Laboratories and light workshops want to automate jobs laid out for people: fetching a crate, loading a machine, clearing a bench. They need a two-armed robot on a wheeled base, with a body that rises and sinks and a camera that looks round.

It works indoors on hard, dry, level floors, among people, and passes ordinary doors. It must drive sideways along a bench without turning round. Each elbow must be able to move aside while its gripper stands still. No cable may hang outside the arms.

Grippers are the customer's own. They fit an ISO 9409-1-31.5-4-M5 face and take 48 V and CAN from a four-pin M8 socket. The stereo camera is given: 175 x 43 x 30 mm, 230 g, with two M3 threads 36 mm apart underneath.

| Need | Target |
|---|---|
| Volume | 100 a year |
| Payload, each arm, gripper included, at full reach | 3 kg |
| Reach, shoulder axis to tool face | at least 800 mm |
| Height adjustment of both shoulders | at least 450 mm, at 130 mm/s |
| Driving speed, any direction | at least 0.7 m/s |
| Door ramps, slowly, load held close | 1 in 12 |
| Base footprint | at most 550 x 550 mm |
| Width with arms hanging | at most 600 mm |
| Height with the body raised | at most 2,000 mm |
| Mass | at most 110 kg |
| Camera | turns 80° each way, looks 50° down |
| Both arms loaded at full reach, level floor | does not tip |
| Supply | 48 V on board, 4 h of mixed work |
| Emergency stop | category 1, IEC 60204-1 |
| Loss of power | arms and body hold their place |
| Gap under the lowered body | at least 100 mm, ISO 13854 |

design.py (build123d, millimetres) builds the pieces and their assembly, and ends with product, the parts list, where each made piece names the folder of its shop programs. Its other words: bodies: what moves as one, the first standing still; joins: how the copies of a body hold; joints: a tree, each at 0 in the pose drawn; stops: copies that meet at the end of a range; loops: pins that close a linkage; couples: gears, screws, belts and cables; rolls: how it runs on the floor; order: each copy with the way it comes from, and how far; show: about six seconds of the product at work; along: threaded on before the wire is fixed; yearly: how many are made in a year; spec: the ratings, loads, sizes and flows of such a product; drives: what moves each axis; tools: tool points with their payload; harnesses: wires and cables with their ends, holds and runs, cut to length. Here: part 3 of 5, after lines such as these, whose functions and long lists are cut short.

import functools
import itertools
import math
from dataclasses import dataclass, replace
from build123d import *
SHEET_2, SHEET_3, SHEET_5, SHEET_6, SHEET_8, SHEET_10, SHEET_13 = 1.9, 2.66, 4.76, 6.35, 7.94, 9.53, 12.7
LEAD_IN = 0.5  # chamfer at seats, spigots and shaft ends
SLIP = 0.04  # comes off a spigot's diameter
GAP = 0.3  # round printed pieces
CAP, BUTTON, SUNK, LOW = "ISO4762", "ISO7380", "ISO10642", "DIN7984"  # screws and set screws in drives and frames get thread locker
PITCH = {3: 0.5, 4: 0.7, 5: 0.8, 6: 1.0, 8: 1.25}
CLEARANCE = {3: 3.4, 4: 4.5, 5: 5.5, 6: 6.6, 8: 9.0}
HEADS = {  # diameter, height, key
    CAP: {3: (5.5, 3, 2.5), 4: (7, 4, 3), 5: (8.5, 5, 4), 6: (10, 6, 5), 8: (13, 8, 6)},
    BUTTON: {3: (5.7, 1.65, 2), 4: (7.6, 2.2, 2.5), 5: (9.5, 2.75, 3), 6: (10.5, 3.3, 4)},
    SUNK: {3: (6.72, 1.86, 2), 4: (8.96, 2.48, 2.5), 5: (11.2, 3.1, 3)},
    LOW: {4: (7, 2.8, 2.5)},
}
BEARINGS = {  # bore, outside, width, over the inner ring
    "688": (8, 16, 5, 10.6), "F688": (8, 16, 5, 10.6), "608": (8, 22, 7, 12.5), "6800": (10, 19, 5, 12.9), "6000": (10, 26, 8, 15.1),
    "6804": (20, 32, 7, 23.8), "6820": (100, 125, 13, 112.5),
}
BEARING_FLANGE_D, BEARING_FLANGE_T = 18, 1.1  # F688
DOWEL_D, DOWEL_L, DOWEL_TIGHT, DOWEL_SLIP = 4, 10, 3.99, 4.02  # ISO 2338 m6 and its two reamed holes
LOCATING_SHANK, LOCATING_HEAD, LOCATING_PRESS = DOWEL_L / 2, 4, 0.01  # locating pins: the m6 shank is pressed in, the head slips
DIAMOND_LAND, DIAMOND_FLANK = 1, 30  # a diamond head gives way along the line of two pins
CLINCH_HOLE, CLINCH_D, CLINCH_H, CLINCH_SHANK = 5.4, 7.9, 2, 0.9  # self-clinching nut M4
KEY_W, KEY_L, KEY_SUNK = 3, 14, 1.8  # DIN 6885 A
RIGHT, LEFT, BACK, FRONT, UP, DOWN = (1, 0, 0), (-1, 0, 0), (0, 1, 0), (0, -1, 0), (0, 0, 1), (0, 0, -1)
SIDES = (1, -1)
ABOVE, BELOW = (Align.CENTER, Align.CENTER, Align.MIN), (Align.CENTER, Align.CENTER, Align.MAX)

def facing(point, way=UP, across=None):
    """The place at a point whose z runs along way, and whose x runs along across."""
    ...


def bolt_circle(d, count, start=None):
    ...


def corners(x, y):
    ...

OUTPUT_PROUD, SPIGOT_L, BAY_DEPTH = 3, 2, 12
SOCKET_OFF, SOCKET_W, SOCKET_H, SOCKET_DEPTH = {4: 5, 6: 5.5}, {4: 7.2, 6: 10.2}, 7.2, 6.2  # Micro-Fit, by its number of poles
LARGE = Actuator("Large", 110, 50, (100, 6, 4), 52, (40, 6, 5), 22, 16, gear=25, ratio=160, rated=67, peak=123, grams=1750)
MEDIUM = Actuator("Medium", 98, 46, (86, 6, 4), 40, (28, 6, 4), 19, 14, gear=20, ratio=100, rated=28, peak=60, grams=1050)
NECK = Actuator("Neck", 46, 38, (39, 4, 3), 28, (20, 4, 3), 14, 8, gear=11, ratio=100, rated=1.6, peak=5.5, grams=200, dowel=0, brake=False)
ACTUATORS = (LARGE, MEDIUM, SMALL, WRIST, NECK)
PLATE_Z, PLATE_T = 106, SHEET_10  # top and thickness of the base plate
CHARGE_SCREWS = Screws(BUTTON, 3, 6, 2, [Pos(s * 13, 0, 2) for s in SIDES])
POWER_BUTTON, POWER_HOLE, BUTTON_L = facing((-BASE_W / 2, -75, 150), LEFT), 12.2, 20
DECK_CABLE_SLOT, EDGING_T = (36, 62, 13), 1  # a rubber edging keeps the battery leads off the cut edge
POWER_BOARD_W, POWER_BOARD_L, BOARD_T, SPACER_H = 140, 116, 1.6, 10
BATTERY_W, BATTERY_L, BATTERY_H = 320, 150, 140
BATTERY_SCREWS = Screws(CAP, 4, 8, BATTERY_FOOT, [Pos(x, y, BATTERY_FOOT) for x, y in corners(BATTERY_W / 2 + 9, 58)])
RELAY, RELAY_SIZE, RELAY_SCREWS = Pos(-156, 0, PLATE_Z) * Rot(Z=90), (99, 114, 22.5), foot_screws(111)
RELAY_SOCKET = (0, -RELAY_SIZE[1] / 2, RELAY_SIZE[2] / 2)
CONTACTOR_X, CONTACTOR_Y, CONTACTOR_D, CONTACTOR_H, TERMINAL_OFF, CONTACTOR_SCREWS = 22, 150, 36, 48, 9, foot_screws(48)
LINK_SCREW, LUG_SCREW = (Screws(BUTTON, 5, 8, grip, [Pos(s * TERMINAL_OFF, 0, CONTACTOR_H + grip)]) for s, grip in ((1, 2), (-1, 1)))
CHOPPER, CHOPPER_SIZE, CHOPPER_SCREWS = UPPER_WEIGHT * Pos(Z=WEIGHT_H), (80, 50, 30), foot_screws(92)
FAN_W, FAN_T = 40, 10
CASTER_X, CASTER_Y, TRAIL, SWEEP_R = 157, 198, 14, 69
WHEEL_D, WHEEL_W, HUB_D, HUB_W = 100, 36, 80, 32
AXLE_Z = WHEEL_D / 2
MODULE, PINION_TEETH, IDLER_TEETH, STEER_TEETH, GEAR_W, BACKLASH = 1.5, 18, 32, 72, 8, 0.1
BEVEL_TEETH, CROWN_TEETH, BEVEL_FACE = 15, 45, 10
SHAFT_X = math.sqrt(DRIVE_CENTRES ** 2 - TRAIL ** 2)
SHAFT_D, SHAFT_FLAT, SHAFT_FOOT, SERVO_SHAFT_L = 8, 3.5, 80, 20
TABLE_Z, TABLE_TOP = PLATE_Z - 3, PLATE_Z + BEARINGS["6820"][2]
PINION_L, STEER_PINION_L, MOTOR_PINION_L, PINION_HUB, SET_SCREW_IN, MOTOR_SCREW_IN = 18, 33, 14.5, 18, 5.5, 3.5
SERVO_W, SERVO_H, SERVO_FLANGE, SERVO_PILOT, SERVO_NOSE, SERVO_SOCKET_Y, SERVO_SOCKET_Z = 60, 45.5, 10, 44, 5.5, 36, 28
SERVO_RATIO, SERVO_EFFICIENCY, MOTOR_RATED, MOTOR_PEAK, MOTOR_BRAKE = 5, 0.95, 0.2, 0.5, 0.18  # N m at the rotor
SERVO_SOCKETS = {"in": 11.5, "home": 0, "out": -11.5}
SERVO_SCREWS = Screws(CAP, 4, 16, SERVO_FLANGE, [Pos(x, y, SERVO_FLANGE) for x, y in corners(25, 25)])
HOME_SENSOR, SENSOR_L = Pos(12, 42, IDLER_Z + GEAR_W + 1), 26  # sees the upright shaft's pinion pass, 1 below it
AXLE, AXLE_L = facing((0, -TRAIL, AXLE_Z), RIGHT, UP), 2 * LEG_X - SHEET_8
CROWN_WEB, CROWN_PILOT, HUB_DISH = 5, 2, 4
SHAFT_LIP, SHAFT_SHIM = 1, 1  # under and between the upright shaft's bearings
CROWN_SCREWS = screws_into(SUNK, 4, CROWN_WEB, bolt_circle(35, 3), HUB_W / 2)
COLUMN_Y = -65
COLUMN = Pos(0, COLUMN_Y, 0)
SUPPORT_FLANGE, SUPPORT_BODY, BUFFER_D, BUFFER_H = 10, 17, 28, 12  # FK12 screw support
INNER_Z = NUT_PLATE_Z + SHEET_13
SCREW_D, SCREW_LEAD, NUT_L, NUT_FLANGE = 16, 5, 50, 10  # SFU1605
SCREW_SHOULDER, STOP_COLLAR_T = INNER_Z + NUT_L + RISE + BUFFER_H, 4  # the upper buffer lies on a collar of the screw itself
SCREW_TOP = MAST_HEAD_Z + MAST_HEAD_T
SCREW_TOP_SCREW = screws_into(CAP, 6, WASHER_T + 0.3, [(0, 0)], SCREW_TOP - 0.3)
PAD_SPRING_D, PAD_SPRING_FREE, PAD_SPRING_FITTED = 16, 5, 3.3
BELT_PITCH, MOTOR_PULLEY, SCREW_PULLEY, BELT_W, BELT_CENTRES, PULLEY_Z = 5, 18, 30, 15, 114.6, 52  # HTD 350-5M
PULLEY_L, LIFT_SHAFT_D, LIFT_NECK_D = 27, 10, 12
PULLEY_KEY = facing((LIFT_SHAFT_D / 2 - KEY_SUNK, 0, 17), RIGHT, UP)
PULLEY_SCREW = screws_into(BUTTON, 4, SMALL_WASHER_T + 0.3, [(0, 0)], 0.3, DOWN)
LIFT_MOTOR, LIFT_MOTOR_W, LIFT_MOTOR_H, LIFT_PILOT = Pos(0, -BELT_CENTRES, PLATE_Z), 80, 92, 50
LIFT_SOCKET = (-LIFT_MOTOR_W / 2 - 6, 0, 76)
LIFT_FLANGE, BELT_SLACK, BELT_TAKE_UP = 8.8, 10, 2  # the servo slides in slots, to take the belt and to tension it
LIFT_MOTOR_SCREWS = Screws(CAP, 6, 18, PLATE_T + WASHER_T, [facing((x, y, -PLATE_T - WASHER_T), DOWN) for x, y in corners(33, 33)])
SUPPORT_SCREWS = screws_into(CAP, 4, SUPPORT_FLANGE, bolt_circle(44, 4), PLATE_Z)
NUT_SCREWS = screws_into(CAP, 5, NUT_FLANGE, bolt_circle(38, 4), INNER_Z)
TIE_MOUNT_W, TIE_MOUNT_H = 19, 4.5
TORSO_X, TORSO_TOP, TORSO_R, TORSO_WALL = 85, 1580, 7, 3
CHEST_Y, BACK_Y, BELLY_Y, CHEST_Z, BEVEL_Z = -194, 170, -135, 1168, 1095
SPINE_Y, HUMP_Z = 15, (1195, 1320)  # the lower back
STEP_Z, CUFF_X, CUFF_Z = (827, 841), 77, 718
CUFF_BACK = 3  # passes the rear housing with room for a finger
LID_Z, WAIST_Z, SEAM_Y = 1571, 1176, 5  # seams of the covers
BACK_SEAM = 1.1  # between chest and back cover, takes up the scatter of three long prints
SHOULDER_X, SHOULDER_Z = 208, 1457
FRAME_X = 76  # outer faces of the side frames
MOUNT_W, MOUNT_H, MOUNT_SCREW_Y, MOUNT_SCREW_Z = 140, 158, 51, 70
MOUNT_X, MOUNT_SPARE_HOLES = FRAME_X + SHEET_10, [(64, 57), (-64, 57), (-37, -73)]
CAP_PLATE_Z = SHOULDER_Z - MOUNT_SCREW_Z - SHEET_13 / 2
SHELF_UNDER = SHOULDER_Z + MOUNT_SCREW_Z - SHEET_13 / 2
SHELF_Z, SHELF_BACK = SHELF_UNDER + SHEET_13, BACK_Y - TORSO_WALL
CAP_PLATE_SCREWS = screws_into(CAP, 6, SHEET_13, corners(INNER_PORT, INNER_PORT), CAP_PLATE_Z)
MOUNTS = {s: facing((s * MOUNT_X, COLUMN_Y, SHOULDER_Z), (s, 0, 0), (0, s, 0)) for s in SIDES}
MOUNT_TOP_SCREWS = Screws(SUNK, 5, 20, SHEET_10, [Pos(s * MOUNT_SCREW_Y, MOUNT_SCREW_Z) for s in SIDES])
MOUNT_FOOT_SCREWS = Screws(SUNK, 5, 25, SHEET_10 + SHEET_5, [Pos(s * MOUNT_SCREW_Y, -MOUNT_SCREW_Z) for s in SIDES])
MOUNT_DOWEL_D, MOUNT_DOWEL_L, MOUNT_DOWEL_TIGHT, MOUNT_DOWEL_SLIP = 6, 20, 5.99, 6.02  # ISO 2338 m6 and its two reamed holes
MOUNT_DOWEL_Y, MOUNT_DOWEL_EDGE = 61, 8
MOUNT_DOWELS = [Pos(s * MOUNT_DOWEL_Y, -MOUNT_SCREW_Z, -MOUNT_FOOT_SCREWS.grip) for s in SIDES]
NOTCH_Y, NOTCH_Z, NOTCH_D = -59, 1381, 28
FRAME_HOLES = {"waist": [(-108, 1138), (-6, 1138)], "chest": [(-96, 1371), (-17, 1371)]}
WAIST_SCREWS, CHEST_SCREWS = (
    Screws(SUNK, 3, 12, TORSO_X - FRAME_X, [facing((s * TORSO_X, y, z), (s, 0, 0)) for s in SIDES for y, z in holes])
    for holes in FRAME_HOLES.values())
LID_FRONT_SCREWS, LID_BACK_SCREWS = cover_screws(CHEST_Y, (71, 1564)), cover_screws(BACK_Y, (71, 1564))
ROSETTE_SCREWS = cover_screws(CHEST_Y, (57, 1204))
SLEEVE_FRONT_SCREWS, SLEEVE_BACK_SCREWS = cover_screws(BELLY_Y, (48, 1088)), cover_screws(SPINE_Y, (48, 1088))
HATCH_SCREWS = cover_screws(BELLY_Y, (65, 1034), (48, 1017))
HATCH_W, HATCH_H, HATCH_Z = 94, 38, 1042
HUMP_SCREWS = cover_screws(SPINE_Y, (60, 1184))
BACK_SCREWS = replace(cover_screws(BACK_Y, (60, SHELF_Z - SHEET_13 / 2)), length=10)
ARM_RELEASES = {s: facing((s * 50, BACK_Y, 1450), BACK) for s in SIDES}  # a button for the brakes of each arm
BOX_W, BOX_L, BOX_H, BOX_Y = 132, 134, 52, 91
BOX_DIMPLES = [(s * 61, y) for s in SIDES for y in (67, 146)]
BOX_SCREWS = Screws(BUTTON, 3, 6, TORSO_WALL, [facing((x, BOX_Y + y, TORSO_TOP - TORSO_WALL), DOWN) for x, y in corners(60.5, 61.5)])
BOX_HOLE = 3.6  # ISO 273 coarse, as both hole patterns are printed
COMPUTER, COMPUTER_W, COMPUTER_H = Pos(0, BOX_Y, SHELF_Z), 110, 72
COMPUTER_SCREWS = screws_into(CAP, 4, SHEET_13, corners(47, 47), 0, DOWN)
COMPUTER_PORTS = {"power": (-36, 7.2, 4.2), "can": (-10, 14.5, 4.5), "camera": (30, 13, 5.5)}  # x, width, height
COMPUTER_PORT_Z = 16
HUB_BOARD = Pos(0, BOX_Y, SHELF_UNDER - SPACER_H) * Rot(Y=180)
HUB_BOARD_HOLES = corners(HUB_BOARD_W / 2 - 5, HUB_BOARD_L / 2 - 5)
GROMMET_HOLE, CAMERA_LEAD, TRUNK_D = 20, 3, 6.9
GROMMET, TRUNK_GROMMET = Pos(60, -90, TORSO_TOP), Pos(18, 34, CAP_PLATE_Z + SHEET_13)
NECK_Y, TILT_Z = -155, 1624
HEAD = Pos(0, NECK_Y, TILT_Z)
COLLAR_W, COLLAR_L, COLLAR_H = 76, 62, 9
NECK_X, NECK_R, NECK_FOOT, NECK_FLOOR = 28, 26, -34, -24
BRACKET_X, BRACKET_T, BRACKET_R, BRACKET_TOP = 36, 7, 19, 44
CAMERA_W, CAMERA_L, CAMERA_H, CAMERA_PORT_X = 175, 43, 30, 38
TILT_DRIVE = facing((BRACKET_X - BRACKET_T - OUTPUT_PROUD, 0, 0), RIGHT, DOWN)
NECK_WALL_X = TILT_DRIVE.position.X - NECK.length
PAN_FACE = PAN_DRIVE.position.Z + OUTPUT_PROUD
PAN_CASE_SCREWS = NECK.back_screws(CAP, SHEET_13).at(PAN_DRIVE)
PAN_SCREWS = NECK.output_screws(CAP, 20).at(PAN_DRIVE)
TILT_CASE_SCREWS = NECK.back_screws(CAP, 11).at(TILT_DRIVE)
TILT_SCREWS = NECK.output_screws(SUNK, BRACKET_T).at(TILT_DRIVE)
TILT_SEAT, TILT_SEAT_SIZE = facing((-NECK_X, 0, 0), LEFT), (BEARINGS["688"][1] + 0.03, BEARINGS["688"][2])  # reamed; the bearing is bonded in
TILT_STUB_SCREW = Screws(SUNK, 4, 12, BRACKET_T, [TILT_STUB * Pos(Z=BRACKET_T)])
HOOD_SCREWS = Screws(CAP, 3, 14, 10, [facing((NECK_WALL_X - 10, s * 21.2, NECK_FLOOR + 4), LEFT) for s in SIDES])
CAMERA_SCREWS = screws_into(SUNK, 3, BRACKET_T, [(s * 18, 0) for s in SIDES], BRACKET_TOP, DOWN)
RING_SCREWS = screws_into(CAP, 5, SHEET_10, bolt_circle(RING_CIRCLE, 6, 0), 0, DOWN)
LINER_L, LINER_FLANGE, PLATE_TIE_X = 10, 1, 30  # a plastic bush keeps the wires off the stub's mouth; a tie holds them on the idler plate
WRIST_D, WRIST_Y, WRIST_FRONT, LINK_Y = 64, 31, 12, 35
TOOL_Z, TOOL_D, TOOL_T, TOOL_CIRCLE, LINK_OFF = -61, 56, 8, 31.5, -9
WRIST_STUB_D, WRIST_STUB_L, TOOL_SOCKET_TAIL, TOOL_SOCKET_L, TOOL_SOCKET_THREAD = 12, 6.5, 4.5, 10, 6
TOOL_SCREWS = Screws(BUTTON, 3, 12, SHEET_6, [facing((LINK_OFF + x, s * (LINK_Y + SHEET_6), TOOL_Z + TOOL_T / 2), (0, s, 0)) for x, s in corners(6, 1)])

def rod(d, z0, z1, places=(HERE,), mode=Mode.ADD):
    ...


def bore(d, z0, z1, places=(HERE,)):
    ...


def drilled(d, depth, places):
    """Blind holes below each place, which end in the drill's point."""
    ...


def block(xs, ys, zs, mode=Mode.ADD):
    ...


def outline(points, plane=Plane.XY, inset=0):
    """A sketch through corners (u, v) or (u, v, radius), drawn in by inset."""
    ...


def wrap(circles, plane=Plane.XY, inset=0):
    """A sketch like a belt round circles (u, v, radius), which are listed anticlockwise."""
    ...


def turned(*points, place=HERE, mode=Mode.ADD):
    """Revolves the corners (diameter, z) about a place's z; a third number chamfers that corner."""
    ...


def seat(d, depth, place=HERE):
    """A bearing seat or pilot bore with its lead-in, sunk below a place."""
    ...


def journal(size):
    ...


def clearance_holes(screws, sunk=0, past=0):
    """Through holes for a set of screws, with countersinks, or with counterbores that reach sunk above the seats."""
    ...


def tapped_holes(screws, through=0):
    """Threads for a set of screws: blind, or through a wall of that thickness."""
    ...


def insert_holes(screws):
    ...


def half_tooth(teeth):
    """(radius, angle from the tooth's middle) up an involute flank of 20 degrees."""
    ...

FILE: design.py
def make_tool_plate():
    """The tool face is ISO 9409-1-31.5-4-M5."""
    with BuildPart() as plate:
        with BuildSketch(Plane.XY.offset(TOOL_Z)) as sketch:
            Circle(TOOL_D / 2)
            with Locations((LINK_OFF - 11, 0)):
                Rectangle(36, 2 * LINK_Y, align=(Align.MIN, Align.CENTER))
            fillet([v for v in sketch.vertices() if abs(v.Y) > 1 and (abs(v.Y) < LINK_Y - 1 or v.X > 0)], 5)
            with Locations(*bolt_circle(TOOL_CIRCLE, 4), (TOOL_CIRCLE / 2, 0)):
                Circle(5 / 2, mode=Mode.SUBTRACT)
        extrude(amount=TOOL_T)
        seat(20, TOOL_T, facing((0, 0, TOOL_Z), DOWN))
        tapped_holes(TOOL_SCREWS)
    return plate.part


# ================================================================ torso
@functools.cache
def torso_skin(wall=0):
    profile = [(CHEST_Y, TORSO_TOP, TORSO_R + 1), (BACK_Y, TORSO_TOP, TORSO_R + 1), (BACK_Y, HUMP_Z[1], 20), (SPINE_Y, HUMP_Z[0]),
               (SPINE_Y, STEP_Z[1]), (BELLY_Y, STEP_Z[1]), (BELLY_Y, BEVEL_Z), (CHEST_Y, CHEST_Z)]
    with BuildPart() as skin:
        extrude(outline(profile, Plane.YZ, wall), amount=TORSO_X - wall, both=True)
        fillet([e for e in skin.edges() if abs(e.center().X) > 1 and e.center().Z > STEP_Z[1] + 10], TORSO_R - wall)
    return skin.part


def torso_wall(ys, zs):
    add(torso_skin())
    add(torso_skin(TORSO_WALL), mode=Mode.SUBTRACT)
    block((-TORSO_X - 1, TORSO_X + 1), ys, zs, Mode.INTERSECT)


def insert_tabs(screws, root):
    """Tabs behind a neighbouring cover, from the height root to just past each screw."""
    for place in screws.seats:
        x, y, z = place.position
        inward = 1 if y < 0 else -1
        block((x - 6, x + 6), (y + inward * TORSO_WALL, y + inward * (TORSO_WALL + 6.5)), (root, z + math.copysign(6, z - root)))
    insert_holes(screws)


def frame_bosses(screws):
    rod(11, -1, -screws.grip, screws.seats)
    clearance_holes(screws)


def make_chest():
    with BuildPart() as chest:
        torso_wall((CHEST_Y - 1, SEAM_Y), (WAIST_Z, LID_Z))
        with BuildSketch(Plane.YZ):
            with Locations((COLUMN_Y + 10, SHOULDER_Z)):
                RectangleRounded(MOUNT_W + 20 + 2 * GAP, MOUNT_H + 2 * GAP, 14)
            with Locations((NOTCH_Y, NOTCH_Z)):
                Circle(NOTCH_D / 2)
        extrude(amount=TORSO_X, both=True, mode=Mode.SUBTRACT)
        frame_bosses(CHEST_SCREWS)
        for place in ROSETTE_SCREWS.seats:
            turned((13, 0), (15, -1), (24, -1), (26, 0), place=place, mode=Mode.SUBTRACT)
        clearance_holes(ROSETTE_SCREWS)
        clearance_holes(LID_FRONT_SCREWS)
    return chest.part


def make_back_cover():
    with BuildPart() as back:
        torso_wall((SEAM_Y + BACK_SEAM, BACK_Y + 1), (WAIST_Z + 0.4, LID_Z))
        with BuildSketch(Plane.YZ):
            with Locations((82, 1551)), GridLocations(11.5, 0, 6, 1):
                SlotOverall(12, 6, rotation=90)
        extrude(amount=TORSO_X, both=True, mode=Mode.SUBTRACT)
        with BuildSketch(Plane.XZ.offset(-BACK_Y)):  # air inlet
            with Locations((0, 1370)), GridLocations(11.5, 0, 9, 1):
                SlotOverall(40, 5, rotation=90)
        extrude(amount=TORSO_WALL, mode=Mode.SUBTRACT)
        bore(POWER_HOLE, 0, -TORSO_WALL, ARM_RELEASES.values())
        for screws in (LID_BACK_SCREWS, BACK_SCREWS, HUMP_SCREWS):
            clearance_holes(screws)
    return back.part


def box_room():
    """The inside of the top box, open to the torso round the computer."""
    with BuildSketch(Plane.XY.offset(TORSO_TOP)) as room, Locations((0, BOX_Y)):
        RectangleRounded(BOX_W - 2 * TORSO_WALL, BOX_L - 2 * TORSO_WALL, 22)
    return room.sketch


def make_torso_lid():
    with BuildPart() as lid:
        torso_wall((CHEST_Y - 1, BACK_Y + 1), (LID_Z, TORSO_TOP + 1))
        bore(NECK.output_d + 3, LID_Z, TILT_Z, [(0, NECK_Y)])
        bore(GROMMET_HOLE, 0, -TORSO_WALL, [GROMMET])
        extrude(box_room(), amount=-TORSO_WALL, mode=Mode.SUBTRACT)
        for screws in (LID_FRONT_SCREWS, LID_BACK_SCREWS):
            insert_tabs(screws, TORSO_TOP - 2.5)
        bore(BOX_HOLE, 0, -BOX_SCREWS.grip, BOX_SCREWS.seats)
    with BuildPart() as along_the_bed:
        add(lid.part, rotation=(0, 0, 90))
    return along_the_bed.part


def make_neck_collar():
    with BuildPart() as collar:
        with BuildSketch():
            RectangleRounded(COLLAR_W, COLLAR_L, 5)
            Circle((NECK.output_d + 3) / 2, mode=Mode.SUBTRACT)
        extrude(amount=COLLAR_H)
        chamfer(collar.faces().sort_by(Axis.Z)[-1].outer_wire().edges(), 0.8)
    return collar.part


def make_top_box():
    with BuildPart() as box:
        with BuildSketch(Plane.XY.offset(TORSO_TOP)):
            with Locations((0, BOX_Y)):
                RectangleRounded(BOX_W, BOX_L, 7)
        extrude(amount=BOX_H)
        fillet(box.edges().group_by(Axis.Z)[-1], 6)
        extrude(box_room(), amount=BOX_H - TORSO_WALL, mode=Mode.SUBTRACT)
        with BuildSketch(Plane.XZ.offset(-BOX_Y - BOX_L / 2)):  # outlet for the computer's fan
            with Locations((0, TORSO_TOP + 24)), GridLocations(10.5, 0, 8, 1):
                SlotOverall(36, 6, rotation=90)
        extrude(amount=TORSO_WALL, mode=Mode.SUBTRACT)
        insert_holes(BOX_SCREWS)
        bore(9, 2, -24, [facing((9 - BOX_W / 2, BOX_Y - BOX_L / 2, TORSO_TOP + 35), FRONT)])  # aerial holes
        bore(6, TORSO_TOP + BOX_H, TORSO_TOP + BOX_H - 1.4, BOX_DIMPLES)
        bore(5, 2, -24, [facing((-BOX_W / 2, BOX_Y + BOX_L / 2 - 10, TORSO_TOP + 39), LEFT)])
    return box.part


def make_waist():
    with BuildPart() as waist:
        torso_wall((CHEST_Y - 1, BACK_Y), (BEVEL_Z, WAIST_Z))
        insert_tabs(ROSETTE_SCREWS, CHEST_Z - 3)
        insert_tabs(HUMP_SCREWS, CHEST_Z - 3)
        insert_tabs(SLEEVE_BACK_SCREWS, BEVEL_Z + 12)
        insert_tabs(SLEEVE_FRONT_SCREWS, BEVEL_Z + 12)
        for place in SLEEVE_FRONT_SCREWS.seats:  # gussets from the bevel to the tabs
            y = BELLY_Y + TORSO_WALL
            extrude(outline([(y, BEVEL_Z), (y, BEVEL_Z + 12), (y - 10, BEVEL_Z + 12)], Plane.YZ.offset(place.position.X)), amount=6, both=True)
        frame_bosses(WAIST_SCREWS)
    return waist.part


def make_sleeve():
    with BuildPart() as sleeve:
        for wall, mode in ((0, Mode.ADD), (TORSO_WALL, Mode.SUBTRACT)):
            for z, x, back in ((CUFF_Z, CUFF_X, CUFF_BACK), (STEP_Z[0], CUFF_X, CUFF_BACK), (STEP_Z[1], TORSO_X, SPINE_Y), (BEVEL_Z, TORSO_X, SPINE_Y)):
                with BuildSketch(Plane.XY.offset(z)), Locations((0, (BELLY_Y + back) / 2)):
                    RectangleRounded(2 * (x - wall), back - BELLY_Y - 2 * wall, TORSO_R - wall)
            loft(ruled=True, mode=mode)
        with BuildSketch(Plane.XZ.offset(-BELLY_Y)), Locations((0, HATCH_Z)):
            RectangleRounded(HATCH_W, HATCH_H, 3)
        extrude(amount=-TORSO_WALL - 1, mode=Mode.SUBTRACT)
        for screws in (SLEEVE_FRONT_SCREWS, SLEEVE_BACK_SCREWS, HATCH_SCREWS):
            clearance_holes(screws, past=1)
    return sleeve.part


def make_hatch():
    """Blanks the window for a second camera, from inside."""
    inside = Plane.XZ.offset(-BELLY_Y - TORSO_WALL)
    with BuildPart() as hatch:
        with BuildSketch(inside), Locations((0, HATCH_Z - 4)):
            RectangleRounded(142, 56, 6)
        extrude(amount=-5)
        with BuildSketch(inside), Locations((0, HATCH_Z)):
            RectangleRounded(HATCH_W - 2 * GAP, HATCH_H - 2 * GAP, 3)
        extrude(amount=TORSO_WALL)
        insert_holes(HATCH_SCREWS)
    return hatch.part


def make_cap_plate():
    with BuildPart() as plate:
        with BuildSketch(Plane.XY.offset(CAP_PLATE_Z)):
            RectangleRounded(2 * (FRAME_X - SHEET_5), 2 * (MOUNT_DOWEL_Y + MOUNT_DOWEL_EDGE), 3)
            with Locations(*[(s * FRAME_X, 0) for s in SIDES]):
                RectangleRounded(28, 82, 7, mode=Mode.SUBTRACT)
            with Locations((TRUNK_GROMMET.position.X, TRUNK_GROMMET.position.Y)):
                Circle(GROMMET_HOLE / 2, mode=Mode.SUBTRACT)
        extrude(amount=SHEET_13)
        clearance_holes(CAP_PLATE_SCREWS)
        tapped_holes(MOUNT_FOOT_SCREWS.at(*MOUNTS.values()).at(COLUMN.inverse()))
        drilled(MOUNT_DOWEL_TIGHT, MOUNT_DOWEL_L / 2, [COLUMN.inverse() * mount * at for mount in MOUNTS.values() for at in MOUNT_DOWELS])
    return plate.part


def make_side_frame():
    """Hangs from the cap plate and carries the covers."""
    top, ear, nose = SHOULDER_Z - MOUNT_SCREW_Z + MOUNT_DOWEL_EDGE, MOUNT_SCREW_Y - 11, COLUMN_Y - MOUNT_DOWEL_Y - MOUNT_DOWEL_EDGE
    mount = Pos(X=SHEET_5 / 2 - FRAME_X) * MOUNTS[1]
    with BuildPart() as frame:
        with BuildSketch(Plane.YZ):
            add(outline([(nose, top, 4), (COLUMN_Y - ear, top, 3), (COLUMN_Y - ear, 1378, 3), (NOTCH_Y - 20, 1378, 3), (NOTCH_Y - 20, 1355, 8),
                         (NOTCH_Y + 30, 1355, 8), (NOTCH_Y + 30, 1378, 3), (COLUMN_Y + ear, 1382, 3), (COLUMN_Y + ear, top, 3),
                         (4, top, 4), (4, 1126, 8), (-126, 1126, 8), (-126, 1370, 4), (nose, 1378, 4)]))
            with Locations((-61, 1242)):
                RectangleRounded(86, 180, 15, mode=Mode.SUBTRACT)
            with Locations(*FRAME_HOLES["waist"], *FRAME_HOLES["chest"]):
                Circle(3 / 2, mode=Mode.SUBTRACT)
        extrude(amount=SHEET_5 / 2, both=True)
        clearance_holes(MOUNT_FOOT_SCREWS.at(mount))
        bore(CLEARANCE[MOUNT_DOWEL_D], 0, SHEET_5, [mount * at for at in MOUNT_DOWELS])
    return frame.part


def make_arm_mount():
    with BuildPart() as mount:
        with BuildSketch():
            RectangleRounded(MOUNT_W, MOUNT_H, 14)
            Circle(LARGE.d / 2 + 0.5, mode=Mode.SUBTRACT)
            with Locations((0, NOTCH_Z - SHOULDER_Z - 2)):
                SlotOverall(NOTCH_D + 12, 16, mode=Mode.SUBTRACT)
        extrude(amount=-SHEET_10)
        bore(CLEARANCE[4], 0, -SHEET_10, MOUNT_SPARE_HOLES)
        for screws in (MOUNT_TOP_SCREWS, MOUNT_FOOT_SCREWS, RING_SCREWS):
            clearance_holes(screws)
        drilled(MOUNT_DOWEL_SLIP, MOUNT_DOWEL_L / 2 + 0.5, [at * Rot(X=180) for at in MOUNT_DOWELS])
    return mount.part


def make_shelf():
    """Ties the arm mounts together, and carries neck, computer and hub board."""
    half = [(28, NECK_Y - 26, 10), (28, -128, 7), (FRAME_X, -128, 3), (FRAME_X, 0, 3), (68, 10, 7), (68, SHELF_BACK, 2)]
    with BuildPart() as shelf:
        with BuildSketch(Plane.XY.offset(SHELF_UNDER)):
            add(outline(half + [(-p[0], *p[1:]) for p in half[::-1]]))
            with Locations((0, -46)):
                RectangleRounded(108, 128, 12, mode=Mode.SUBTRACT)
            with Locations((0, BOX_Y)):
                RectangleRounded(76, 110, 12, mode=Mode.SUBTRACT)
            with Locations((0, NECK_Y + 3)):  # a finger's way to the pan actuator's sockets
                RectangleRounded(20, 40, 7, mode=Mode.SUBTRACT)
        extrude(amount=SHEET_13)
        clearance_holes(COMPUTER_SCREWS.at(COMPUTER))
        clearance_holes(PAN_CASE_SCREWS.at(HEAD))
        bore(3, -SPACER_H, -SPACER_H - SHEET_13, [HUB_BOARD * Pos(x, y) for x, y in HUB_BOARD_HOLES])
        tapped_holes(MOUNT_TOP_SCREWS.at(*MOUNTS.values()))
        tapped_holes(BACK_SCREWS)
    return shelf.part


def make_board(width, length, holes, leads=()):
    with BuildPart() as board:
        with BuildSketch():
            Rectangle(width, length)
            with Locations(*holes):
                Circle(3.2 / 2, mode=Mode.SUBTRACT)
        extrude(amount=BOARD_T)
        if leads:
            bore(4.4, 0, BOARD_T, leads)
    return board.part


# ================================================================ neck
def arch(radius, foot, x):
    """A sketch across x: round about the tilt axis, with straight sides to the height foot."""
    with BuildSketch(Plane.YZ.offset(x)) as sketch:
        Circle(radius)
        with Locations((0, foot / 2)):
            Rectangle(2 * radius, abs(foot))
    return sketch.sketch


def make_neck():
    """Stands on the pan output; its upright holds the tilt actuator and the far bearing."""
    with BuildPart() as neck:
        with BuildSketch(Plane.XY.offset(NECK_FOOT)):
            RectangleRounded(2 * NECK_X + 4, 2 * NECK_R + 4, 3)
        extrude(amount=NECK_FLOOR - NECK_FOOT)
        chamfer(neck.edges().group_by(Axis.Z)[-1], 1.2)
        extrude(arch(NECK_R, NECK_FLOOR, -NECK_X), amount=NECK_X + NECK_WALL_X, dir=RIGHT)
        rod(NECK.output_d, PAN_FACE, NECK_FOOT)
        bore(NECK.bore, PAN_FACE, NECK_FLOOR)
        seat(*TILT_SEAT_SIZE, TILT_SEAT)
        bore(13, 0, -7, [TILT_SEAT])
        for screws in (PAN_SCREWS, TILT_CASE_SCREWS, HOOD_SCREWS):
            clearance_holes(screws, sunk=8)
    return neck.part


def make_tilt_stub():
    """The pivot of the far bearing, tapped M4; z = 0 lies on the bracket that it is screwed to."""
    d, collar = BEARINGS["688"][3] - 0.3, NECK_X + BRACKET_T - BRACKET_X
    end = collar - BEARINGS["688"][2]
    with BuildPart() as stub:
        turned((4, 0), (d, 0, 0.3), (d, collar), (journal("688"), collar), (journal("688"), end, LEAD_IN), (4, end))
    return stub.part


def make_neck_hood():
    with BuildPart() as hood:
        extrude(arch(NECK_R, NECK_FLOOR + GAP, NECK_WALL_X), amount=NECK_X - NECK_WALL_X, dir=RIGHT)
        bore(NECK.d + 2 * GAP, 5, -NECK.length, [TILT_DRIVE])
        block((-NECK_X, NECK_X), (-13, 13), (0, -NECK_R), Mode.SUBTRACT)
        insert_holes(HOOD_SCREWS)
    return hood.part


def make_head_bracket():
    inner = BRACKET_X - BRACKET_T
    with BuildPart() as bracket:
        extrude(arch(BRACKET_R, BRACKET_TOP, 0), amount=BRACKET_X, both=True)
        block((-inner, inner), (-NECK_R, NECK_R), (-NECK_R, BRACKET_TOP - BRACKET_T), Mode.SUBTRACT)
        fillet([e for e in bracket.edges().filter_by(Axis.Y) if abs(e.center().Z - BRACKET_TOP + BRACKET_T) < 0.1], 2)
        for screws in (TILT_STUB_SCREW, TILT_SCREWS, CAMERA_SCREWS):
            clearance_holes(screws)
    return bracket.part


# ================================================================ bought parts
def key_socket(across, top, depth):
    with BuildSketch(Plane.XY.offset(top)) as hexagon:
        RegularPolygon(across / 2, 6, major_radius=False)
    extrude(hexagon.sketch, amount=-depth, mode=Mode.SUBTRACT)


def make_screw(kind, d, length):
    head, high, key = HEADS[kind][d]
    top = {CAP: [(d, 0), (head, 0), (head, high, d / 12), (0, high)],
           BUTTON: [(d, 0), (head, 0), (head, 0.15 * high), (0.85 * head, 0.55 * high), (0.5 * head, high), (0, high)],
           SUNK: [(d, -high), (head, 0), (0, 0)]}[CAP if kind == LOW else kind]
    with BuildPart() as screw:
        turned((0, -length), (d, -length, d / 10), *top)
        key_socket(key, top[-1][1], 0.55 * high)
    return screw.part


def make_set_screw():
    with BuildPart() as screw:
        turned((0, 0), (4, 0), (4, -5, 0.45), (0, -5))
        key_socket(2, 0, 2)
    return screw.part


def make_ring(outside, inside, z0, z1):
    with BuildPart() as ring:
        turned((inside, z0), (outside, z0), (outside, z1), (inside, z1))
    return ring.part


def make_locating_pin(shank_d, d, diamond, shank_l=LOCATING_SHANK, head_l=LOCATING_HEAD, slip=SLIP):
    """The shank lies below z = 0. A diamond head bears on two lands along y, and is relieved along x."""
    shank, head = shank_d + LOCATING_PRESS, d - slip
    slope = math.tan(math.radians(DIAMOND_FLANK))
    tip = (math.sqrt(head ** 2 - DIAMOND_LAND ** 2) + DIAMOND_LAND / slope) / 2
    with BuildPart() as pin:
        turned((0, 0), (head, 0), (head, head_l, LEAD_IN), (0, head_l))
        if diamond:
            extrude(outline([(tip * slope, 0), (0, tip), (-tip * slope, 0), (0, -tip)]), amount=head_l, dir=UP, mode=Mode.INTERSECT)
        turned((0, -shank_l), (shank, -shank_l, 0.3), (shank, 0), (0, 0))
    return pin.part


def make_bearing_ring(size, inner):
    d, outside, width, split_d = BEARINGS[size]
    return make_ring(split_d, d, 0, width) if inner else make_ring(outside, split_d + 0.1, 0, width)


def make_flanged_ring():
    _, outside, width, _ = BEARINGS["F688"]
    with BuildPart() as ring:
        add(make_bearing_ring("F688", inner=False))
        add(make_ring(BEARING_FLANGE_D, outside, width - BEARING_FLANGE_T, width))
    return ring.part


def make_liner(inside, outside, length, flange):
    with BuildPart() as liner:
        turned((inside, -length), (outside, -length, 0.3), (outside, 0), (flange, 0), (flange, LINER_FLANGE, 0.5), (inside, LINER_FLANGE, 1))
    return liner.part


def make_clinch_nut():
    with BuildPart() as nut:
        turned((4, -CLINCH_SHANK), (CLINCH_HOLE, -CLINCH_SHANK), (CLINCH_HOLE, 0), (CLINCH_D, 0), (CLINCH_D, CLINCH_H), (4, CLINCH_H))
    return nut.part


def make_board_spacer():
    with BuildPart() as spacer:
        with BuildSketch():
            RegularPolygon(5.5 / 2, 6, major_radius=False)
        extrude(amount=SPACER_H)
        rod(3, 0, -6)
        bore(3, SPACER_H, 3)
    return spacer.part


def output_shape(drive, play=0):
    """Corners of an actuator's output flange and hollow shaft."""
    flange, shaft, end = drive.output_d + play, drive.bore + 3 + play, BAY_DEPTH - drive.length
    return [(0, OUTPUT_PROUD), (flange, OUTPUT_PROUD, LEAD_IN), (flange, -12 - play / 2), (shaft, -12 - play / 2), (shaft, end), (0, end)]


def make_actuator_case(drive):
    half = min(14, 0.23 * drive.d)
    with BuildPart() as case:
        turned((0, 0), (drive.d, 0, LEAD_IN), (drive.d, -drive.length, LEAD_IN), (0, -drive.length))
        turned(*output_shape(drive, 0.1), mode=Mode.SUBTRACT)
        block((drive.socket(1)[0], drive.d), (-half, half), (-drive.length, BAY_DEPTH - drive.length), Mode.SUBTRACT)
        with Locations(*[facing(drive.socket(s), RIGHT) for s in SIDES]):
            Box(SOCKET_W[drive.poles], SOCKET_H, SOCKET_DEPTH, align=BELOW, mode=Mode.SUBTRACT)
        for screws in (drive.front_screws(CAP, 0), drive.back_screws(CAP, 0)):
            tapped_holes(screws, through=2.2 * screws.d)
        if drive is MEDIUM:
            bore(DOWEL_D, 0, DOWEL_L / 2, drive.back_pins())
    return case.part


def make_actuator_output(drive):
    screws = drive.output_screws(CAP, 0)
    with BuildPart() as output:
        turned(*output_shape(drive))
        bore(drive.bore, OUTPUT_PROUD, -drive.length)
        bore(drive.pilot, OUTPUT_PROUD, OUTPUT_PROUD - SPIGOT_L - 0.5)
        tapped_holes(screws, through=2.2 * screws.d)
        if drive.dowel:
            bore(drive.dowel, 0, DOWEL_L / 2, drive.pins())
    return output.part


def servo_case(width, height, flange, pilot, nose, shaft, sockets, way, mouth=(SOCKET_W[6], SOCKET_H, SOCKET_DEPTH)):
    """A flat servo motor with its driver in the end cap, standing on its flange."""
    with BuildPart() as case:
        with BuildSketch():
            RectangleRounded(width, width, 5)
        extrude(amount=flange)
        turned((0, 0), (width - 0.5, 0), (width - 0.5, height, 2), (0, height))
        turned((0, 0), (pilot - SLIP, 0), (pilot - SLIP, -nose, LEAD_IN), (0, -nose))
        with Locations(facing(sockets[len(sockets) // 2], way)):
            Box((mouth[0] + 2) * len(sockets), 14, 14, align=BELOW)
        with Locations(*[facing(spot, way) for spot in sockets]):
            Box(*mouth, align=BELOW, mode=Mode.SUBTRACT)
        bore(shaft + 0.1, -nose, 25.1)
    return case.part


def make_caster_servo():
    with BuildPart() as servo:
        add(servo_case(SERVO_W, SERVO_H, SERVO_FLANGE, SERVO_PILOT, SERVO_NOSE, SHAFT_D, [(x, SERVO_SOCKET_Y, SERVO_SOCKET_Z) for x in SERVO_SOCKETS.values()], BACK))
        clearance_holes(SERVO_SCREWS)
    return servo.part


def make_lift_servo():
    with BuildPart() as servo:
        add(servo_case(LIFT_MOTOR_W, LIFT_MOTOR_H, LIFT_FLANGE, LIFT_PILOT, 2, LIFT_NECK_D, [LIFT_SOCKET], LEFT, (14.2, 10, 9.2)))
        tapped_holes(LIFT_MOTOR_SCREWS, through=LIFT_FLANGE)
    return servo.part


def make_servo_shaft(d, flat, length):
    with BuildPart() as shaft:
        turned((0, 25), (d, 25), (d, -length, 0.4), (0, -length))
        block((flat, d), (-d, d), (-SERVO_NOSE - 1, -length), Mode.SUBTRACT)
    return shaft.part


def bevel_teeth(teeth, mate):
    """Straight bevel teeth that run toward the origin; gives the corners (diameter, z) of the root cone under them."""
    angle, distance = math.atan2(teeth, mate), MODULE * math.hypot(teeth, mate) / 2
    along, out = Vector(math.sin(angle), 0, math.cos(angle)), Vector(math.cos(angle), 0, -math.sin(angle))
    virtual, small = teeth / math.cos(angle), 1 - BEVEL_FACE / distance
    flank = [(min(r * math.cos(a) - MODULE * virtual / 2, 0.85 * MODULE), r * math.sin(a)) for r, a in half_tooth(virtual)]
    flank = [(-1.5 * MODULE, flank[0][1]), flank[-3], flank[-1]]
    section = [along * distance + out * h + Vector(0, s * t, 0) for s in SIDES for h, t in flank[::s]]
    tooth = Solid.make_loft([Wire.make_polygon([p * k for p in section]) for k in (0.998, small + 0.002)], ruled=True)
    with PolarLocations(0, teeth):
        add(tooth)
    root, rim = (along * distance - out * (depth * MODULE) for depth in (1.25, 2.2))
    return [(2 * p.X, p.Z) for p in (rim * small, root * small, root, rim)]

def make_bevel_pinion():
    top = TABLE_Z - AXLE_Z
    with BuildPart() as pinion:
        cone = bevel_teeth(BEVEL_TEETH, CROWN_TEETH)
        turned((SHAFT_D, cone[0][1]), *cone[:3], (PINION_HUB, cone[3][1]), (PINION_HUB, top - 1), (10.5, top - 1),
               (10.5, top + SHAFT_LIP), (SHAFT_D, top + SHAFT_LIP))
        bore(4, 0, PINION_HUB, [facing((0, 0, top - SET_SCREW_IN), RIGHT)])
    return pinion.part


CROWN = facing((SHAFT_X, -TRAIL, AXLE_Z), LEFT, UP)


def make_crown_wheel():
    back, pilot = SHAFT_X - HUB_W / 2, BEARINGS["6000"][1] - SLIP
    with BuildPart() as crown:
        cone = bevel_teeth(CROWN_TEETH, BEVEL_TEETH)
        turned((22, back - CROWN_WEB), (cone[0][0] - 1, back - CROWN_WEB), *cone[1:], (cone[3][0] - 2, back),
               (pilot, back), (pilot, back + CROWN_PILOT - 0.1, 0.3), (22, back + CROWN_PILOT - 0.1))
        clearance_holes(CROWN_SCREWS.at(CROWN.inverse() * AXLE))
    return crown.part


def make_tyre():
    with BuildPart() as tyre:
        Cylinder(WHEEL_D / 2, WHEEL_W)
        fillet(tyre.edges().filter_by(GeomType.CIRCLE), 4)
        Hole(HUB_D / 2 + 0.05)
    return tyre.part


def make_key():
    with BuildPart() as key:
        with BuildSketch():
            SlotOverall(KEY_L, KEY_W)
        extrude(amount=KEY_W)
    return key.part


def make_pulley_shaft(top):
    """A shaft up to the height top, with a pulley's seat, keyway and end thread."""
    end, neck, pulley = PULLEY_Z + 0.3, PULLEY_Z + PULLEY_L, Pos(Z=PULLEY_Z)
    with BuildPart() as shaft:
        turned((0, end), (LIFT_SHAFT_D, end, 0.4), (LIFT_SHAFT_D, neck), (LIFT_NECK_D, neck), (LIFT_NECK_D, top), (0, top))
        add(pulley * PULLEY_KEY * make_key(), mode=Mode.SUBTRACT)
        tapped_holes(PULLEY_SCREW.at(pulley), through=8.8)
    return shaft.part


def make_ball_screw():
    foot, top = PLATE_Z + SUPPORT_FLANGE, SCREW_TOP - 0.3
    with BuildPart() as screw:
        add(make_pulley_shaft(foot))
        turned((0, foot), (SCREW_D, foot), (SCREW_D, SCREW_SHOULDER), (10, SCREW_SHOULDER), (10, top, LEAD_IN), (0, top))
        tapped_holes(SCREW_TOP_SCREW, through=13.2)
    return screw.part


def make_ball_nut():
    with BuildPart() as nut:
        rod(48, INNER_Z, INNER_Z + NUT_FLANGE)
        block((-24, 24), (-20, 20), (INNER_Z, INNER_Z + NUT_FLANGE), Mode.INTERSECT)
        rod(28, INNER_Z, INNER_Z + NUT_L)
        bore(SCREW_D + 0.1, INNER_Z, INNER_Z + NUT_L)
        clearance_holes(NUT_SCREWS)
    return nut.part


def make_screw_support():
    with BuildPart() as support:
        with BuildSketch(Plane.XY.offset(PLATE_Z)):
            Circle(27)
            Rectangle(44, 44, mode=Mode.INTERSECT)
        extrude(amount=SUPPORT_FLANGE)
        rod(36, PLATE_Z, PLATE_Z - SUPPORT_BODY)
        bore(17.1, PLATE_Z + SUPPORT_FLANGE, PLATE_Z - SUPPORT_BODY)
        clearance_holes(SUPPORT_SCREWS)
    return support.part


def make_lock_nut(thread, across, height):
    with BuildPart() as nut:
        with BuildSketch():
            RegularPolygon(across / 2, 6, major_radius=False)
            Circle(thread / 2, mode=Mode.SUBTRACT)
        extrude(amount=height)
    return nut.part


def pulley_d(teeth):
    return teeth * BELT_PITCH / math.pi - 1.14


def make_pulley(teeth):
    d, top = pulley_d(teeth), BELT_W + 3
    with BuildPart() as pulley:
        turned((LIFT_SHAFT_D, 0), (d + 6, 0), (d + 6, 1), (d, 1), (d, top - 1), (d + 6, top - 1), (d + 6, top), (20, top), (20, PULLEY_L), (LIFT_SHAFT_D, PULLEY_L))
        block((0, LIFT_SHAFT_D / 2 + 1.4), (-KEY_W / 2, KEY_W / 2), (0, PULLEY_L), Mode.SUBTRACT)
    return pulley.part


def make_belt():
    wheels = [(0, 0, pulley_d(SCREW_PULLEY) / 2), (0, -BELT_CENTRES, pulley_d(MOTOR_PULLEY) / 2)]
    with BuildPart() as belt:
        extrude(wrap(wheels, inset=-1.7), amount=BELT_W, dir=UP)
        extrude(wrap(wheels), amount=BELT_W, dir=UP, mode=Mode.SUBTRACT)
    return belt.part


BATTERY_SOCKET = (BATTERY_W / 2, -40, 62)


def make_battery():
    with BuildPart() as pack:
        with BuildSketch():
            RectangleRounded(BATTERY_W, BATTERY_L, 8)
        extrude(amount=BATTERY_H)
        fillet(pack.edges().group_by(Axis.Z)[-1], 5)
        with Locations(*[(0, place.position.Y) for place in BATTERY_SCREWS.seats[1:3]]):
            Box(BATTERY_W + 34, 22, BATTERY_SCREWS.grip, align=ABOVE)
        clearance_holes(BATTERY_SCREWS)
        with Locations(facing(BATTERY_SOCKET, RIGHT)):
            Box(21.4, 10.4, 10.2, align=BELOW, mode=Mode.SUBTRACT)  # XT90
            with GridLocations(11, 0, 2, 1):
                Cylinder(2.3, 10.2, align=BELOW)
    return pack.part


def make_fan():
    with BuildPart() as fan:
        with BuildSketch():
            RectangleRounded(FAN_W, FAN_W, 4)
            Circle(FAN_W / 2 - 1, mode=Mode.SUBTRACT)
            Circle(10)
            with PolarLocations(14.5, 7):
                Rectangle(9.6, 2, rotation=10)
            with Locations(*corners(16, 16)):
                Circle(CLEARANCE[3] / 2, mode=Mode.SUBTRACT)
        extrude(amount=FAN_T)
    return fan.part


def make_stop_button():
    with BuildPart() as button:
        turned((0, -16), (22, -16), (22, 0), (30, 0), (30, 9, 1), (18, 9), (18, 15), (36, 15, 1), (36, 29, 3), (0, 29))
    return button.part


def make_stop_contacts():
    """Panel nut, carrier and two contact blocks as one"""
    with BuildPart() as contacts:
        Box(30, 30, 38, align=BELOW)
        bore(22, 0, -14)
    return contacts.part


def make_power_button():
    with BuildPart() as button:
        turned((0, -BUTTON_L), (12, -BUTTON_L), (12, 0), (14, 0), (14, 1.5, 0.7), (9, 1.5), (9, 1), (0, 1))
    return button.part


def make_release_button():
    """Its plunger lies sunk in a collar, so that nothing presses it by chance."""
    with BuildPart() as button:
        turned((0, -BUTTON_L), (12, -BUTTON_L), (12, 0), (16, 0), (16, 5, 0.7), (12, 5), (12, 2), (0, 2))
    return button.part


def make_charge_socket():
    with BuildPart() as socket:
        with BuildSketch():
            RectangleRounded(34, 16, 4)
        extrude(amount=CHARGE_SCREWS.grip)
        Box(18.4, 11.4, 14, align=BELOW)
        block((-7.9, 7.9), (-4.2, 4.2), (2, -6), Mode.SUBTRACT)
        clearance_holes(CHARGE_SCREWS)
    return socket.part


def make_tool_socket():
    with BuildPart() as socket:
        with BuildSketch():
            RegularPolygon(11 / 2, 6, major_radius=False)
        extrude(amount=4)
        rod(8, 0, -TOOL_SOCKET_TAIL)
        rod(10, 0, TOOL_SOCKET_L)
        seat(8, TOOL_SOCKET_THREAD + 1, Pos(Z=TOOL_SOCKET_L))
        rod(5.2, 0, TOOL_SOCKET_L - 0.5)
        bore(1, 3, TOOL_SOCKET_L, [(s * x, y) for x, y in ((1.7, -0.5), (1.1, 1.45)) for s in SIDES])
    return socket.part


def mounting_foot(screws, width):
    """The strip by which a bought unit is screwed down, along its x."""
    with BuildSketch() as strip:
        RectangleRounded(2 * screws.seats[0].position.X + 12, width, 4)
    extrude(strip.sketch, amount=screws.grip)
    clearance_holes(screws)


def make_safety_relay():
    with BuildPart() as relay:
        Box(*RELAY_SIZE, align=ABOVE)
        mounting_foot(RELAY_SCREWS, 20)
        with Locations(facing(RELAY_SOCKET, FRONT)):
            Box(62.2, 11.4, 6.2, align=BELOW, mode=Mode.SUBTRACT)
    return relay.part


def make_contactor():
    with BuildPart() as contactor:
        turned((0, 0), (CONTACTOR_D, 0), (CONTACTOR_D, CONTACTOR_H - 3, 2), (0, CONTACTOR_H - 3))
        mounting_foot(CONTACTOR_SCREWS, 20)
        for screws in (LINK_SCREW, LUG_SCREW):
            rod(11, -screws.grip, -screws.grip - 3, screws.seats)
            tapped_holes(screws, through=9)
    return contactor.part


def make_contactor_link():
    with BuildPart() as link:
        with BuildSketch():
            SlotCenterToCenter(2 * CONTACTOR_X, 12)
            with Locations(*[(s * CONTACTOR_X, 0) for s in SIDES]):
                Circle(CLEARANCE[5] / 2, mode=Mode.SUBTRACT)
        extrude(amount=LINK_SCREW.grip)
    return link.part


def make_chopper():
    with BuildPart() as chopper:
        Box(*CHOPPER_SIZE, align=ABOVE)
        mounting_foot(CHOPPER_SCREWS, 30)
        with Locations((0, 0, CHOPPER_SIZE[2])), GridLocations(8, 0, 9, 1):
            Box(4, CHOPPER_SIZE[1], 8, align=BELOW, mode=Mode.SUBTRACT)
    return chopper.part


def make_tie_mount():
    with BuildPart() as mount:
        Box(TIE_MOUNT_W, TIE_MOUNT_W, 1.4, align=ABOVE)
        Box(9, 8, TIE_MOUNT_H, align=ABOVE)
        block((-2.2, 2.2), (-5, 5), (1.4, 3.2), Mode.SUBTRACT)
    return mount.part


def make_edging():
    width, length, r = DECK_CABLE_SLOT
    with BuildPart() as edging:
        for grow, height, mode in ((2, SHEET_5 / 2 + EDGING_T, Mode.ADD), (3, SHEET_5 / 2, Mode.SUBTRACT),
                                   (0, SHEET_5 / 2, Mode.ADD), (-EDGING_T, SHEET_5, Mode.SUBTRACT)):  # lips, groove, web, opening
            with BuildSketch(Plane.XY.offset(-SHEET_5 / 2)):
                RectangleRounded(width + 2 * grow, length + 2 * grow, r + grow)
            extrude(amount=height, both=True, mode=mode)
    return edging.part


def make_grommet(cable, wall):
    d = GROMMET_HOLE
    with BuildPart() as grommet:
        turned((cable, 1.5), (d + 4, 1.5, 1), (d + 4, 0), (d, 0), (d, -wall), (d + 2, -wall), (d, -wall - 1.5), (cable, -wall - 1.5))
    return grommet.part


def make_computer():
    with BuildPart() as computer:
        with BuildSketch():
            RectangleRounded(COMPUTER_W, COMPUTER_W, 8)
        extrude(amount=COMPUTER_H)
        with Locations((0, 0, COMPUTER_H)), GridLocations(0, 8, 1, 12):
            Box(COMPUTER_W, 4, 16, align=BELOW, mode=Mode.SUBTRACT)
        for x, width, height in COMPUTER_PORTS.values():
            with Locations(facing((x, -COMPUTER_W / 2, COMPUTER_PORT_Z), FRONT)):
                Box(width, height, 7, align=BELOW, mode=Mode.SUBTRACT)
        tapped_holes(COMPUTER_SCREWS, through=8.8)
    return computer.part


def make_camera():
    """Stereo camera with a base line of 120, standing on its two M3 threads."""
    with BuildPart() as camera:
        with BuildSketch(Plane.XZ), Locations((0, CAMERA_H / 2)):
            RectangleRounded(CAMERA_W, CAMERA_H, 13)
        extrude(amount=CAMERA_L / 2, both=True)
        fillet([e for e in camera.edges() if abs(e.center().Y) > 1], 3)
        for s in SIDES:
            turned((0, -1), (10, -1), (11, -2.5), (17, -2.5), (21, 0), (0, 0), place=facing((s * 60, -CAMERA_L / 2, CAMERA_H / 2), FRONT), mode=Mode.SUBTRACT)
        with Locations(facing((CAMERA_PORT_X, CAMERA_L / 2, CAMERA_H / 2), BACK)):
            Box(*COMPUTER_PORTS["camera"][1:], 7, align=BELOW, mode=Mode.SUBTRACT)
        tapped_holes(CAMERA_SCREWS.at(Pos(Z=-BRACKET_TOP)), through=6.6)
    return camera.part


# ================================================================ list of pieces
ALUMINIUM, SHEET_ALUMINIUM, PROFILE, STEEL, GEAR_STEEL = "aluminium 6061-T6", "aluminium 5052-H32", "aluminium 6063-T6", "mild steel S235", "alloy steel 42CrMo4"
WHITE, NAVY, BLACK, TITANIUM = "#f4f4f2 paint", "#262d42 paint", "black plastic", "#aaa49e aluminium"
MADE = {
    (STEEL, "black paint"): ["Counterweight", "Upper counterweight"],
    (GEAR_STEEL, "blackened steel"): ["Steering gear", "Idler gear", "Drive pinion", "Motor pinion", "Steering pinion", "Drive shaft", "Idler post", "Idler spacer",
                                      "Axle", "Axle spacer", "Wheel spacer", "Stop collar"],
    ("stainless steel 304", "stainless steel"): ["Wrist rod", "Wrist stub", "Tilt stub", "Pivot stub"],
    ("phosphor bronze", "bronze"): ["Rod pin"],
    ("acetal (POM)", "white plastic"): ["Guide pad", "Floating pad"],
    (PROFILE, "#e2e2e2 aluminium"): ["Outer tube", "Inner tube"],
    (SHEET_ALUMINIUM, NAVY): ["Skirt", "Deck", "Fuse door"],
    (SHEET_ALUMINIUM, "aluminium"): ["Belly plate"],
    (ALUMINIUM, "#2b2b2d aluminium"): ["Fork leg", "Wheel hub"],
    (ALUMINIUM, "aluminium"): [
        "Post", "Front stay", "Belly pillar", "Housing pillar", "Caster housing", "Turntable", "Nut plate", "Mast head", "Cap plate", "Side frame", "Shelf",
        "Upper arm flange", "Upper arm drive spar", "Upper arm idler spar", "Spar spacer", "Forearm flange", "Forearm drive spar", "Forearm idler spar",
        "Forearm brace", "Wrist crank", "Wrist hub", "Tool link", "Rear tool link", "Tool plate"],
    (ALUMINIUM, WHITE): ["Arm mount", "Wrist drum", "Wrist back"],
    (ALUMINIUM, "#e2e2e2 aluminium"): ["Shoulder bridge", "Elbow bridge"],
    (ALUMINIUM, TITANIUM): ["Shoulder ring", "Shoulder hub", "Shoulder drive plate", "Shoulder idler plate", "Shoulder drive cheek", "Shoulder idler cheek",
                            "Elbow drive cheek", "Elbow idler cheek"],
    ("PETG", WHITE): ["Chest", "Back cover", "Torso lid", "Top box", "Waist", "Sleeve", "Hatch", "Neck collar", "Neck", "Neck hood", "Head bracket",
                      "Upper arm front shell", "Upper arm back shell", "Forearm shell"],
    ("resin", WHITE): ["Shoulder cover", "Shoulder cap", "Elbow cap", "Wrist cap"],
    ("PETG", NAVY): ["Rear housing left", "Rear housing right", "Tower", "Port pocket"],
    ("PETG", BLACK): ["Corner guard left", "Corner guard right"],
    ("FR4", "green plastic"): ["Power board", "Hub board"],
    (ALUMINIUM, "black paint"): ["Base plate"],
    (PROFILE, "aluminium"): ["Mast"],
}
PIECES = {name: {"folder": name.lower().replace(" ", "_"), "material": material, "finish": finish}
          for (material, finish), names in MADE.items() for name in names}


def thread(d, start, end, male=False, pitch=None):
    return {"male": male, "d": d, "pitch": pitch or PITCH[d], "from": list(start), "to": list(end)}


def threads_of(*sets, through=0):
    return [thread(s.d, *((place * Pos(Z=-s.grip - depth)).position for depth in (0, through or 2.2 * s.d))) for s in sets for place in s.seats]


def bought(name, sold_as, finish, material, grams, threads=()):
    PIECES[name] = {"bought": sold_as, "finish": finish, "material": material, "grams": grams, **({"threads": list(threads)} if threads else {})}


for a in ACTUATORS:
    sold_as = (f"hollow joint actuator {a.d} x {a.length}, 48 V, strain wave size {a.gear}, {a.ratio}:1, {a.rated} N m rated, {a.peak} peak, "
               f"{'spring-applied brake with release input, ' * a.brake}two encoders, CAN driver")
    bought(f"{a.name} actuator case", sold_as, "#2b2b2d aluminium", "aluminium", round(0.9 * a.grams), threads_of(a.front_screws(CAP, 0), a.back_screws(CAP, 0)))
    bought(f"{a.name} actuator output", sold_as, "steel", "steel", round(0.1 * a.grams), threads_of(a.output_screws(CAP, 0)))
for size in ("688", "608", "6800", "6000", "6804"):
    PIECES.update({f"Bearing {size} {ring}": {"bought": f"BEARING {size}"} for ring in ("inner", "outer")})
for ring, grams in (("inner", 1.3), ("outer", 3.1)):
    bought(f"Bearing 6820 {ring}", "thin-section ball bearing 6820-2RS, 100 x 125 x 13", "steel", "steel", 155)
    bought(f"Bearing F688 {ring}", "flanged ball bearing F688-2Z, 8 x 16 x 5", "steel", "steel", grams)
# A wheel's motor is geared 15:1 in all and runs at 2300 rpm for 0.8 m/s. The four pull with 215 N, of which a ramp of 1 in 12 takes 88.
# Steering is geared 20:1 and gives 3.7 N m, of which a loaded caster at rest takes 2.5.
# Each wheel's brake gives 54 N at its tyre: the four hold 216 N and any three 162, of which a slope of 6 degrees takes 111.
CASTER_SERVO = (f"geared flat servo {SERVO_W} x {SERVO_H + SERVO_NOSE:g}, 48 V 50 W, motor {MOTOR_RATED} N m rated, {MOTOR_PEAK} peak, planetary gearbox {SERVO_RATIO}:1, "
                f"spring-applied brake {MOTOR_BRAKE} N m on the rotor with release input, encoder, CAN driver")
LIFT_SERVO = "flat servo motor 80 x 92, 48 V 200 W, 0.64 N m rated, 1.9 peak, absolute encoder, spring-applied brake with release input, CAN driver"
BALL_SCREW, SCREW_SUPPORT = "ball screw SFU1605 with nut, ends machined", "ball screw support bearing unit FK12"
bought("Caster servo", CASTER_SERVO, "#2b2b2d aluminium", "aluminium", 553)
bought("Caster servo shaft", CASTER_SERVO, "steel", "steel", 17)
bought("Lift servo", LIFT_SERVO, "#2b2b2d aluminium", "aluminium", 1755, threads_of(LIFT_MOTOR_SCREWS, through=LIFT_FLANGE))
PULLEY_THREAD = threads_of(PULLEY_SCREW.at(Pos(Z=PULLEY_Z)))
bought("Lift servo shaft", LIFT_SERVO, "steel", "steel", 45, PULLEY_THREAD)
bought("Bevel pinion", "bevel gear module 1.5, 15 teeth, bore 8, hardened", "blackened steel", "steel", 45,
       [thread(4, (PINION_HUB / 2, 0, TABLE_Z - AXLE_Z - SET_SCREW_IN), (SHAFT_FLAT, 0, TABLE_Z - AXLE_Z - SET_SCREW_IN))])
bought("Crown wheel", "bevel gear module 1.5, 45 teeth, plate type, hardened", "blackened steel", "steel", 150)
bought("Home sensor", "inductive sensor M8 x 26, range 2 mm, 5 V, with lead", "steel", "stainless steel", 12, [thread(8, (0, 0, 0), (0, 0, SENSOR_L), True, 1)])
bought("Tyre", "polyurethane tyre 100 x 36, for bonding on a hub of 80", "black rubber", "polyurethane", 120)
bought("Ball screw", BALL_SCREW, "steel", "steel", 930,
       [thread(12, (0, 0, PLATE_Z - SUPPORT_BODY), (0, 0, PULLEY_Z + PULLEY_L), True, 1), *threads_of(SCREW_TOP_SCREW), *PULLEY_THREAD])
bought("Ball nut", BALL_SCREW, "steel", "steel", 230)
bought("Screw support", SCREW_SUPPORT, "blackened steel", "steel", 220)
bought("Screw support sleeve", SCREW_SUPPORT, "steel", "steel", 30)
bought("Screw lock nut", "bearing lock nut M12 x 1", "blackened steel", "steel", 12, [thread(12, (0, 0, 0), (0, 0, 7), pitch=1)])
for name, teeth in (("Motor pulley", MOTOR_PULLEY), ("Screw pulley", SCREW_PULLEY)):
    bought(name, f"toothed pulley HTD 5M, {teeth} teeth, bore 10 with keyway", "aluminium", "aluminium", 3 * teeth)
bought("Key", f"parallel key DIN 6885 A {KEY_W} x {KEY_W} x {KEY_L}", "steel", "steel", 1)
bought("Pulley washer", "large washer ISO 7093 M4, 4.3 x 12 x 1", "steel", "steel", 0.8)
bought("Outer shim", "shim ring DIN 988 16 x 22 x 1", "steel", "steel", 1.4)
bought("Inner shim", "shim ring 8 x 12 x 1", "steel", "steel", 0.5)
bought("Stub liner", "flanged plastic bush 13 x 15 x 10", BLACK, "acetal", 0.8)
bought("Wrist liner", "flanged plastic bush 5 x 6 x 5", BLACK, "acetal", 0.1)
bought("Pad spring", f"self-adhesive disc of microcellular polyurethane foam {PAD_SPRING_D} x {PAD_SPRING_FREE}, 100 N squeezed by a third", "black rubber", "foam", 0.4)
bought("Belt", "toothed belt HTD 350-5M-15", "black rubber", "rubber", 20)
bought("Buffer", "rubber buffer ring 28 x 18 x 12", "black rubber", "rubber", 5)
bought("Battery", "lithium iron phosphate battery pack 48 V 30 Ah, 15 cells in series, in a case, with BMS protection, thermistor and fuse", BLACK, "ABS", 12000)
bought("Fan", "fan 40 x 10, 24 V 1.5 W", BLACK, "PBT", 15)
bought("Stop button", "emergency stop mushroom button 22 mm, twist release", "#a01422 plastic", "PA6", 30, [thread(22, (0, 0, 0), (0, 0, -16), True, 1)])
bought("Stop contacts", "emergency stop switch block, 2 NC, 24 V 3 A", BLACK, "PA6", 35, [thread(22, (0, 0, 0), (0, 0, -14), pitch=1)])
bought("Power button", "latching push switch 12 mm, 60 V 3 A", BLACK, "aluminium", 10, [thread(12, (0, 0, 0), (0, 0, -14), True, 0.75)])
bought("Power button nut", "panel nut M12 x 0.75", "steel", "brass", 1.2, [thread(12, (0, 0, 0), (0, 0, 2.5), pitch=0.75)])
bought("Reset button", "momentary push switch 12 mm, 60 V 3 A", BLACK, "aluminium", 10, [thread(12, (0, 0, 0), (0, 0, -14), True, 0.75)])
bought("Release button", "momentary push switch 12 mm with guard collar, 60 V 3 A", BLACK, "aluminium", 11, [thread(12, (0, 0, 0), (0, 0, -14), True, 0.75)])
bought("Safety relay", "two-channel safety relay 24 V 2.5 W, monitored reset and feedback loop, two instant outputs and two that open after 1 s", "yellow plastic", "PA6", 200)
bought("Contactor", "sealed DC contactor 100 V 50 A, magnetic blow-out, mirror contact, coil 24 V 2.2 W with suppressor", BLACK, "PA6", 120,
       threads_of(LINK_SCREW, LUG_SCREW, through=9))
bought("Contactor link", "tinned copper terminal link 12 x 2, 44 between holes, 80 A", "copper", "copper", 11)
bought("Brake chopper", "brake chopper for 48 V drives, on at 56.5 V and off at 55.5 within 1 %, own resistor 50 W lasting, 250 W for 5 s, thermal cut-out",
       "#2b2b2d aluminium", "aluminium", 180)
bought("Tool socket", "panel socket M8, female, 4 pins, front mounting, 60 V 5 A, with leads", "steel", "brass", 5,
       [thread(8, (0, 0, 0), (0, 0, -TOOL_SOCKET_TAIL), True, 1), thread(8, (0, 0, TOOL_SOCKET_L), (0, 0, TOOL_SOCKET_L - TOOL_SOCKET_THREAD), pitch=1)])
bought("Charge socket", "panel socket XT60E-F, shrouded contacts, 60 V 30 A", BLACK, "PA6", 8)
bought("Grommet", "slit rubber grommet for a 20 mm hole and a 3 mm cable", "white rubber", "rubber", 2.5)
bought("Edging", "rubber edge protector for 5 mm sheet", "black rubber", "rubber", 2.3)
bought("Trunk grommet", "slit rubber grommet for a 20 mm hole and a 7 mm cable", "black rubber", "rubber", 5)
bought("Tie mount", "self-adhesive cable tie mount 19 x 19", BLACK, "PA6", 0.8)
bought("Computer", "embedded GPU computer 110 x 110 x 72, 64 GB, 1 TB, Wi-Fi, four CAN ports, a contact input, own fan, 12 V 50 W", "#2b2b2d aluminium", "aluminium", 1200, threads_of(COMPUTER_SCREWS))
bought("Camera", "stereo depth camera 175 x 43 x 30 with inertial unit, screw-locking USB-C, 5 V 2 W", "#111113 plastic", "aluminium", 230, threads_of(CAMERA_SCREWS.at(Pos(Z=-BRACKET_TOP))))
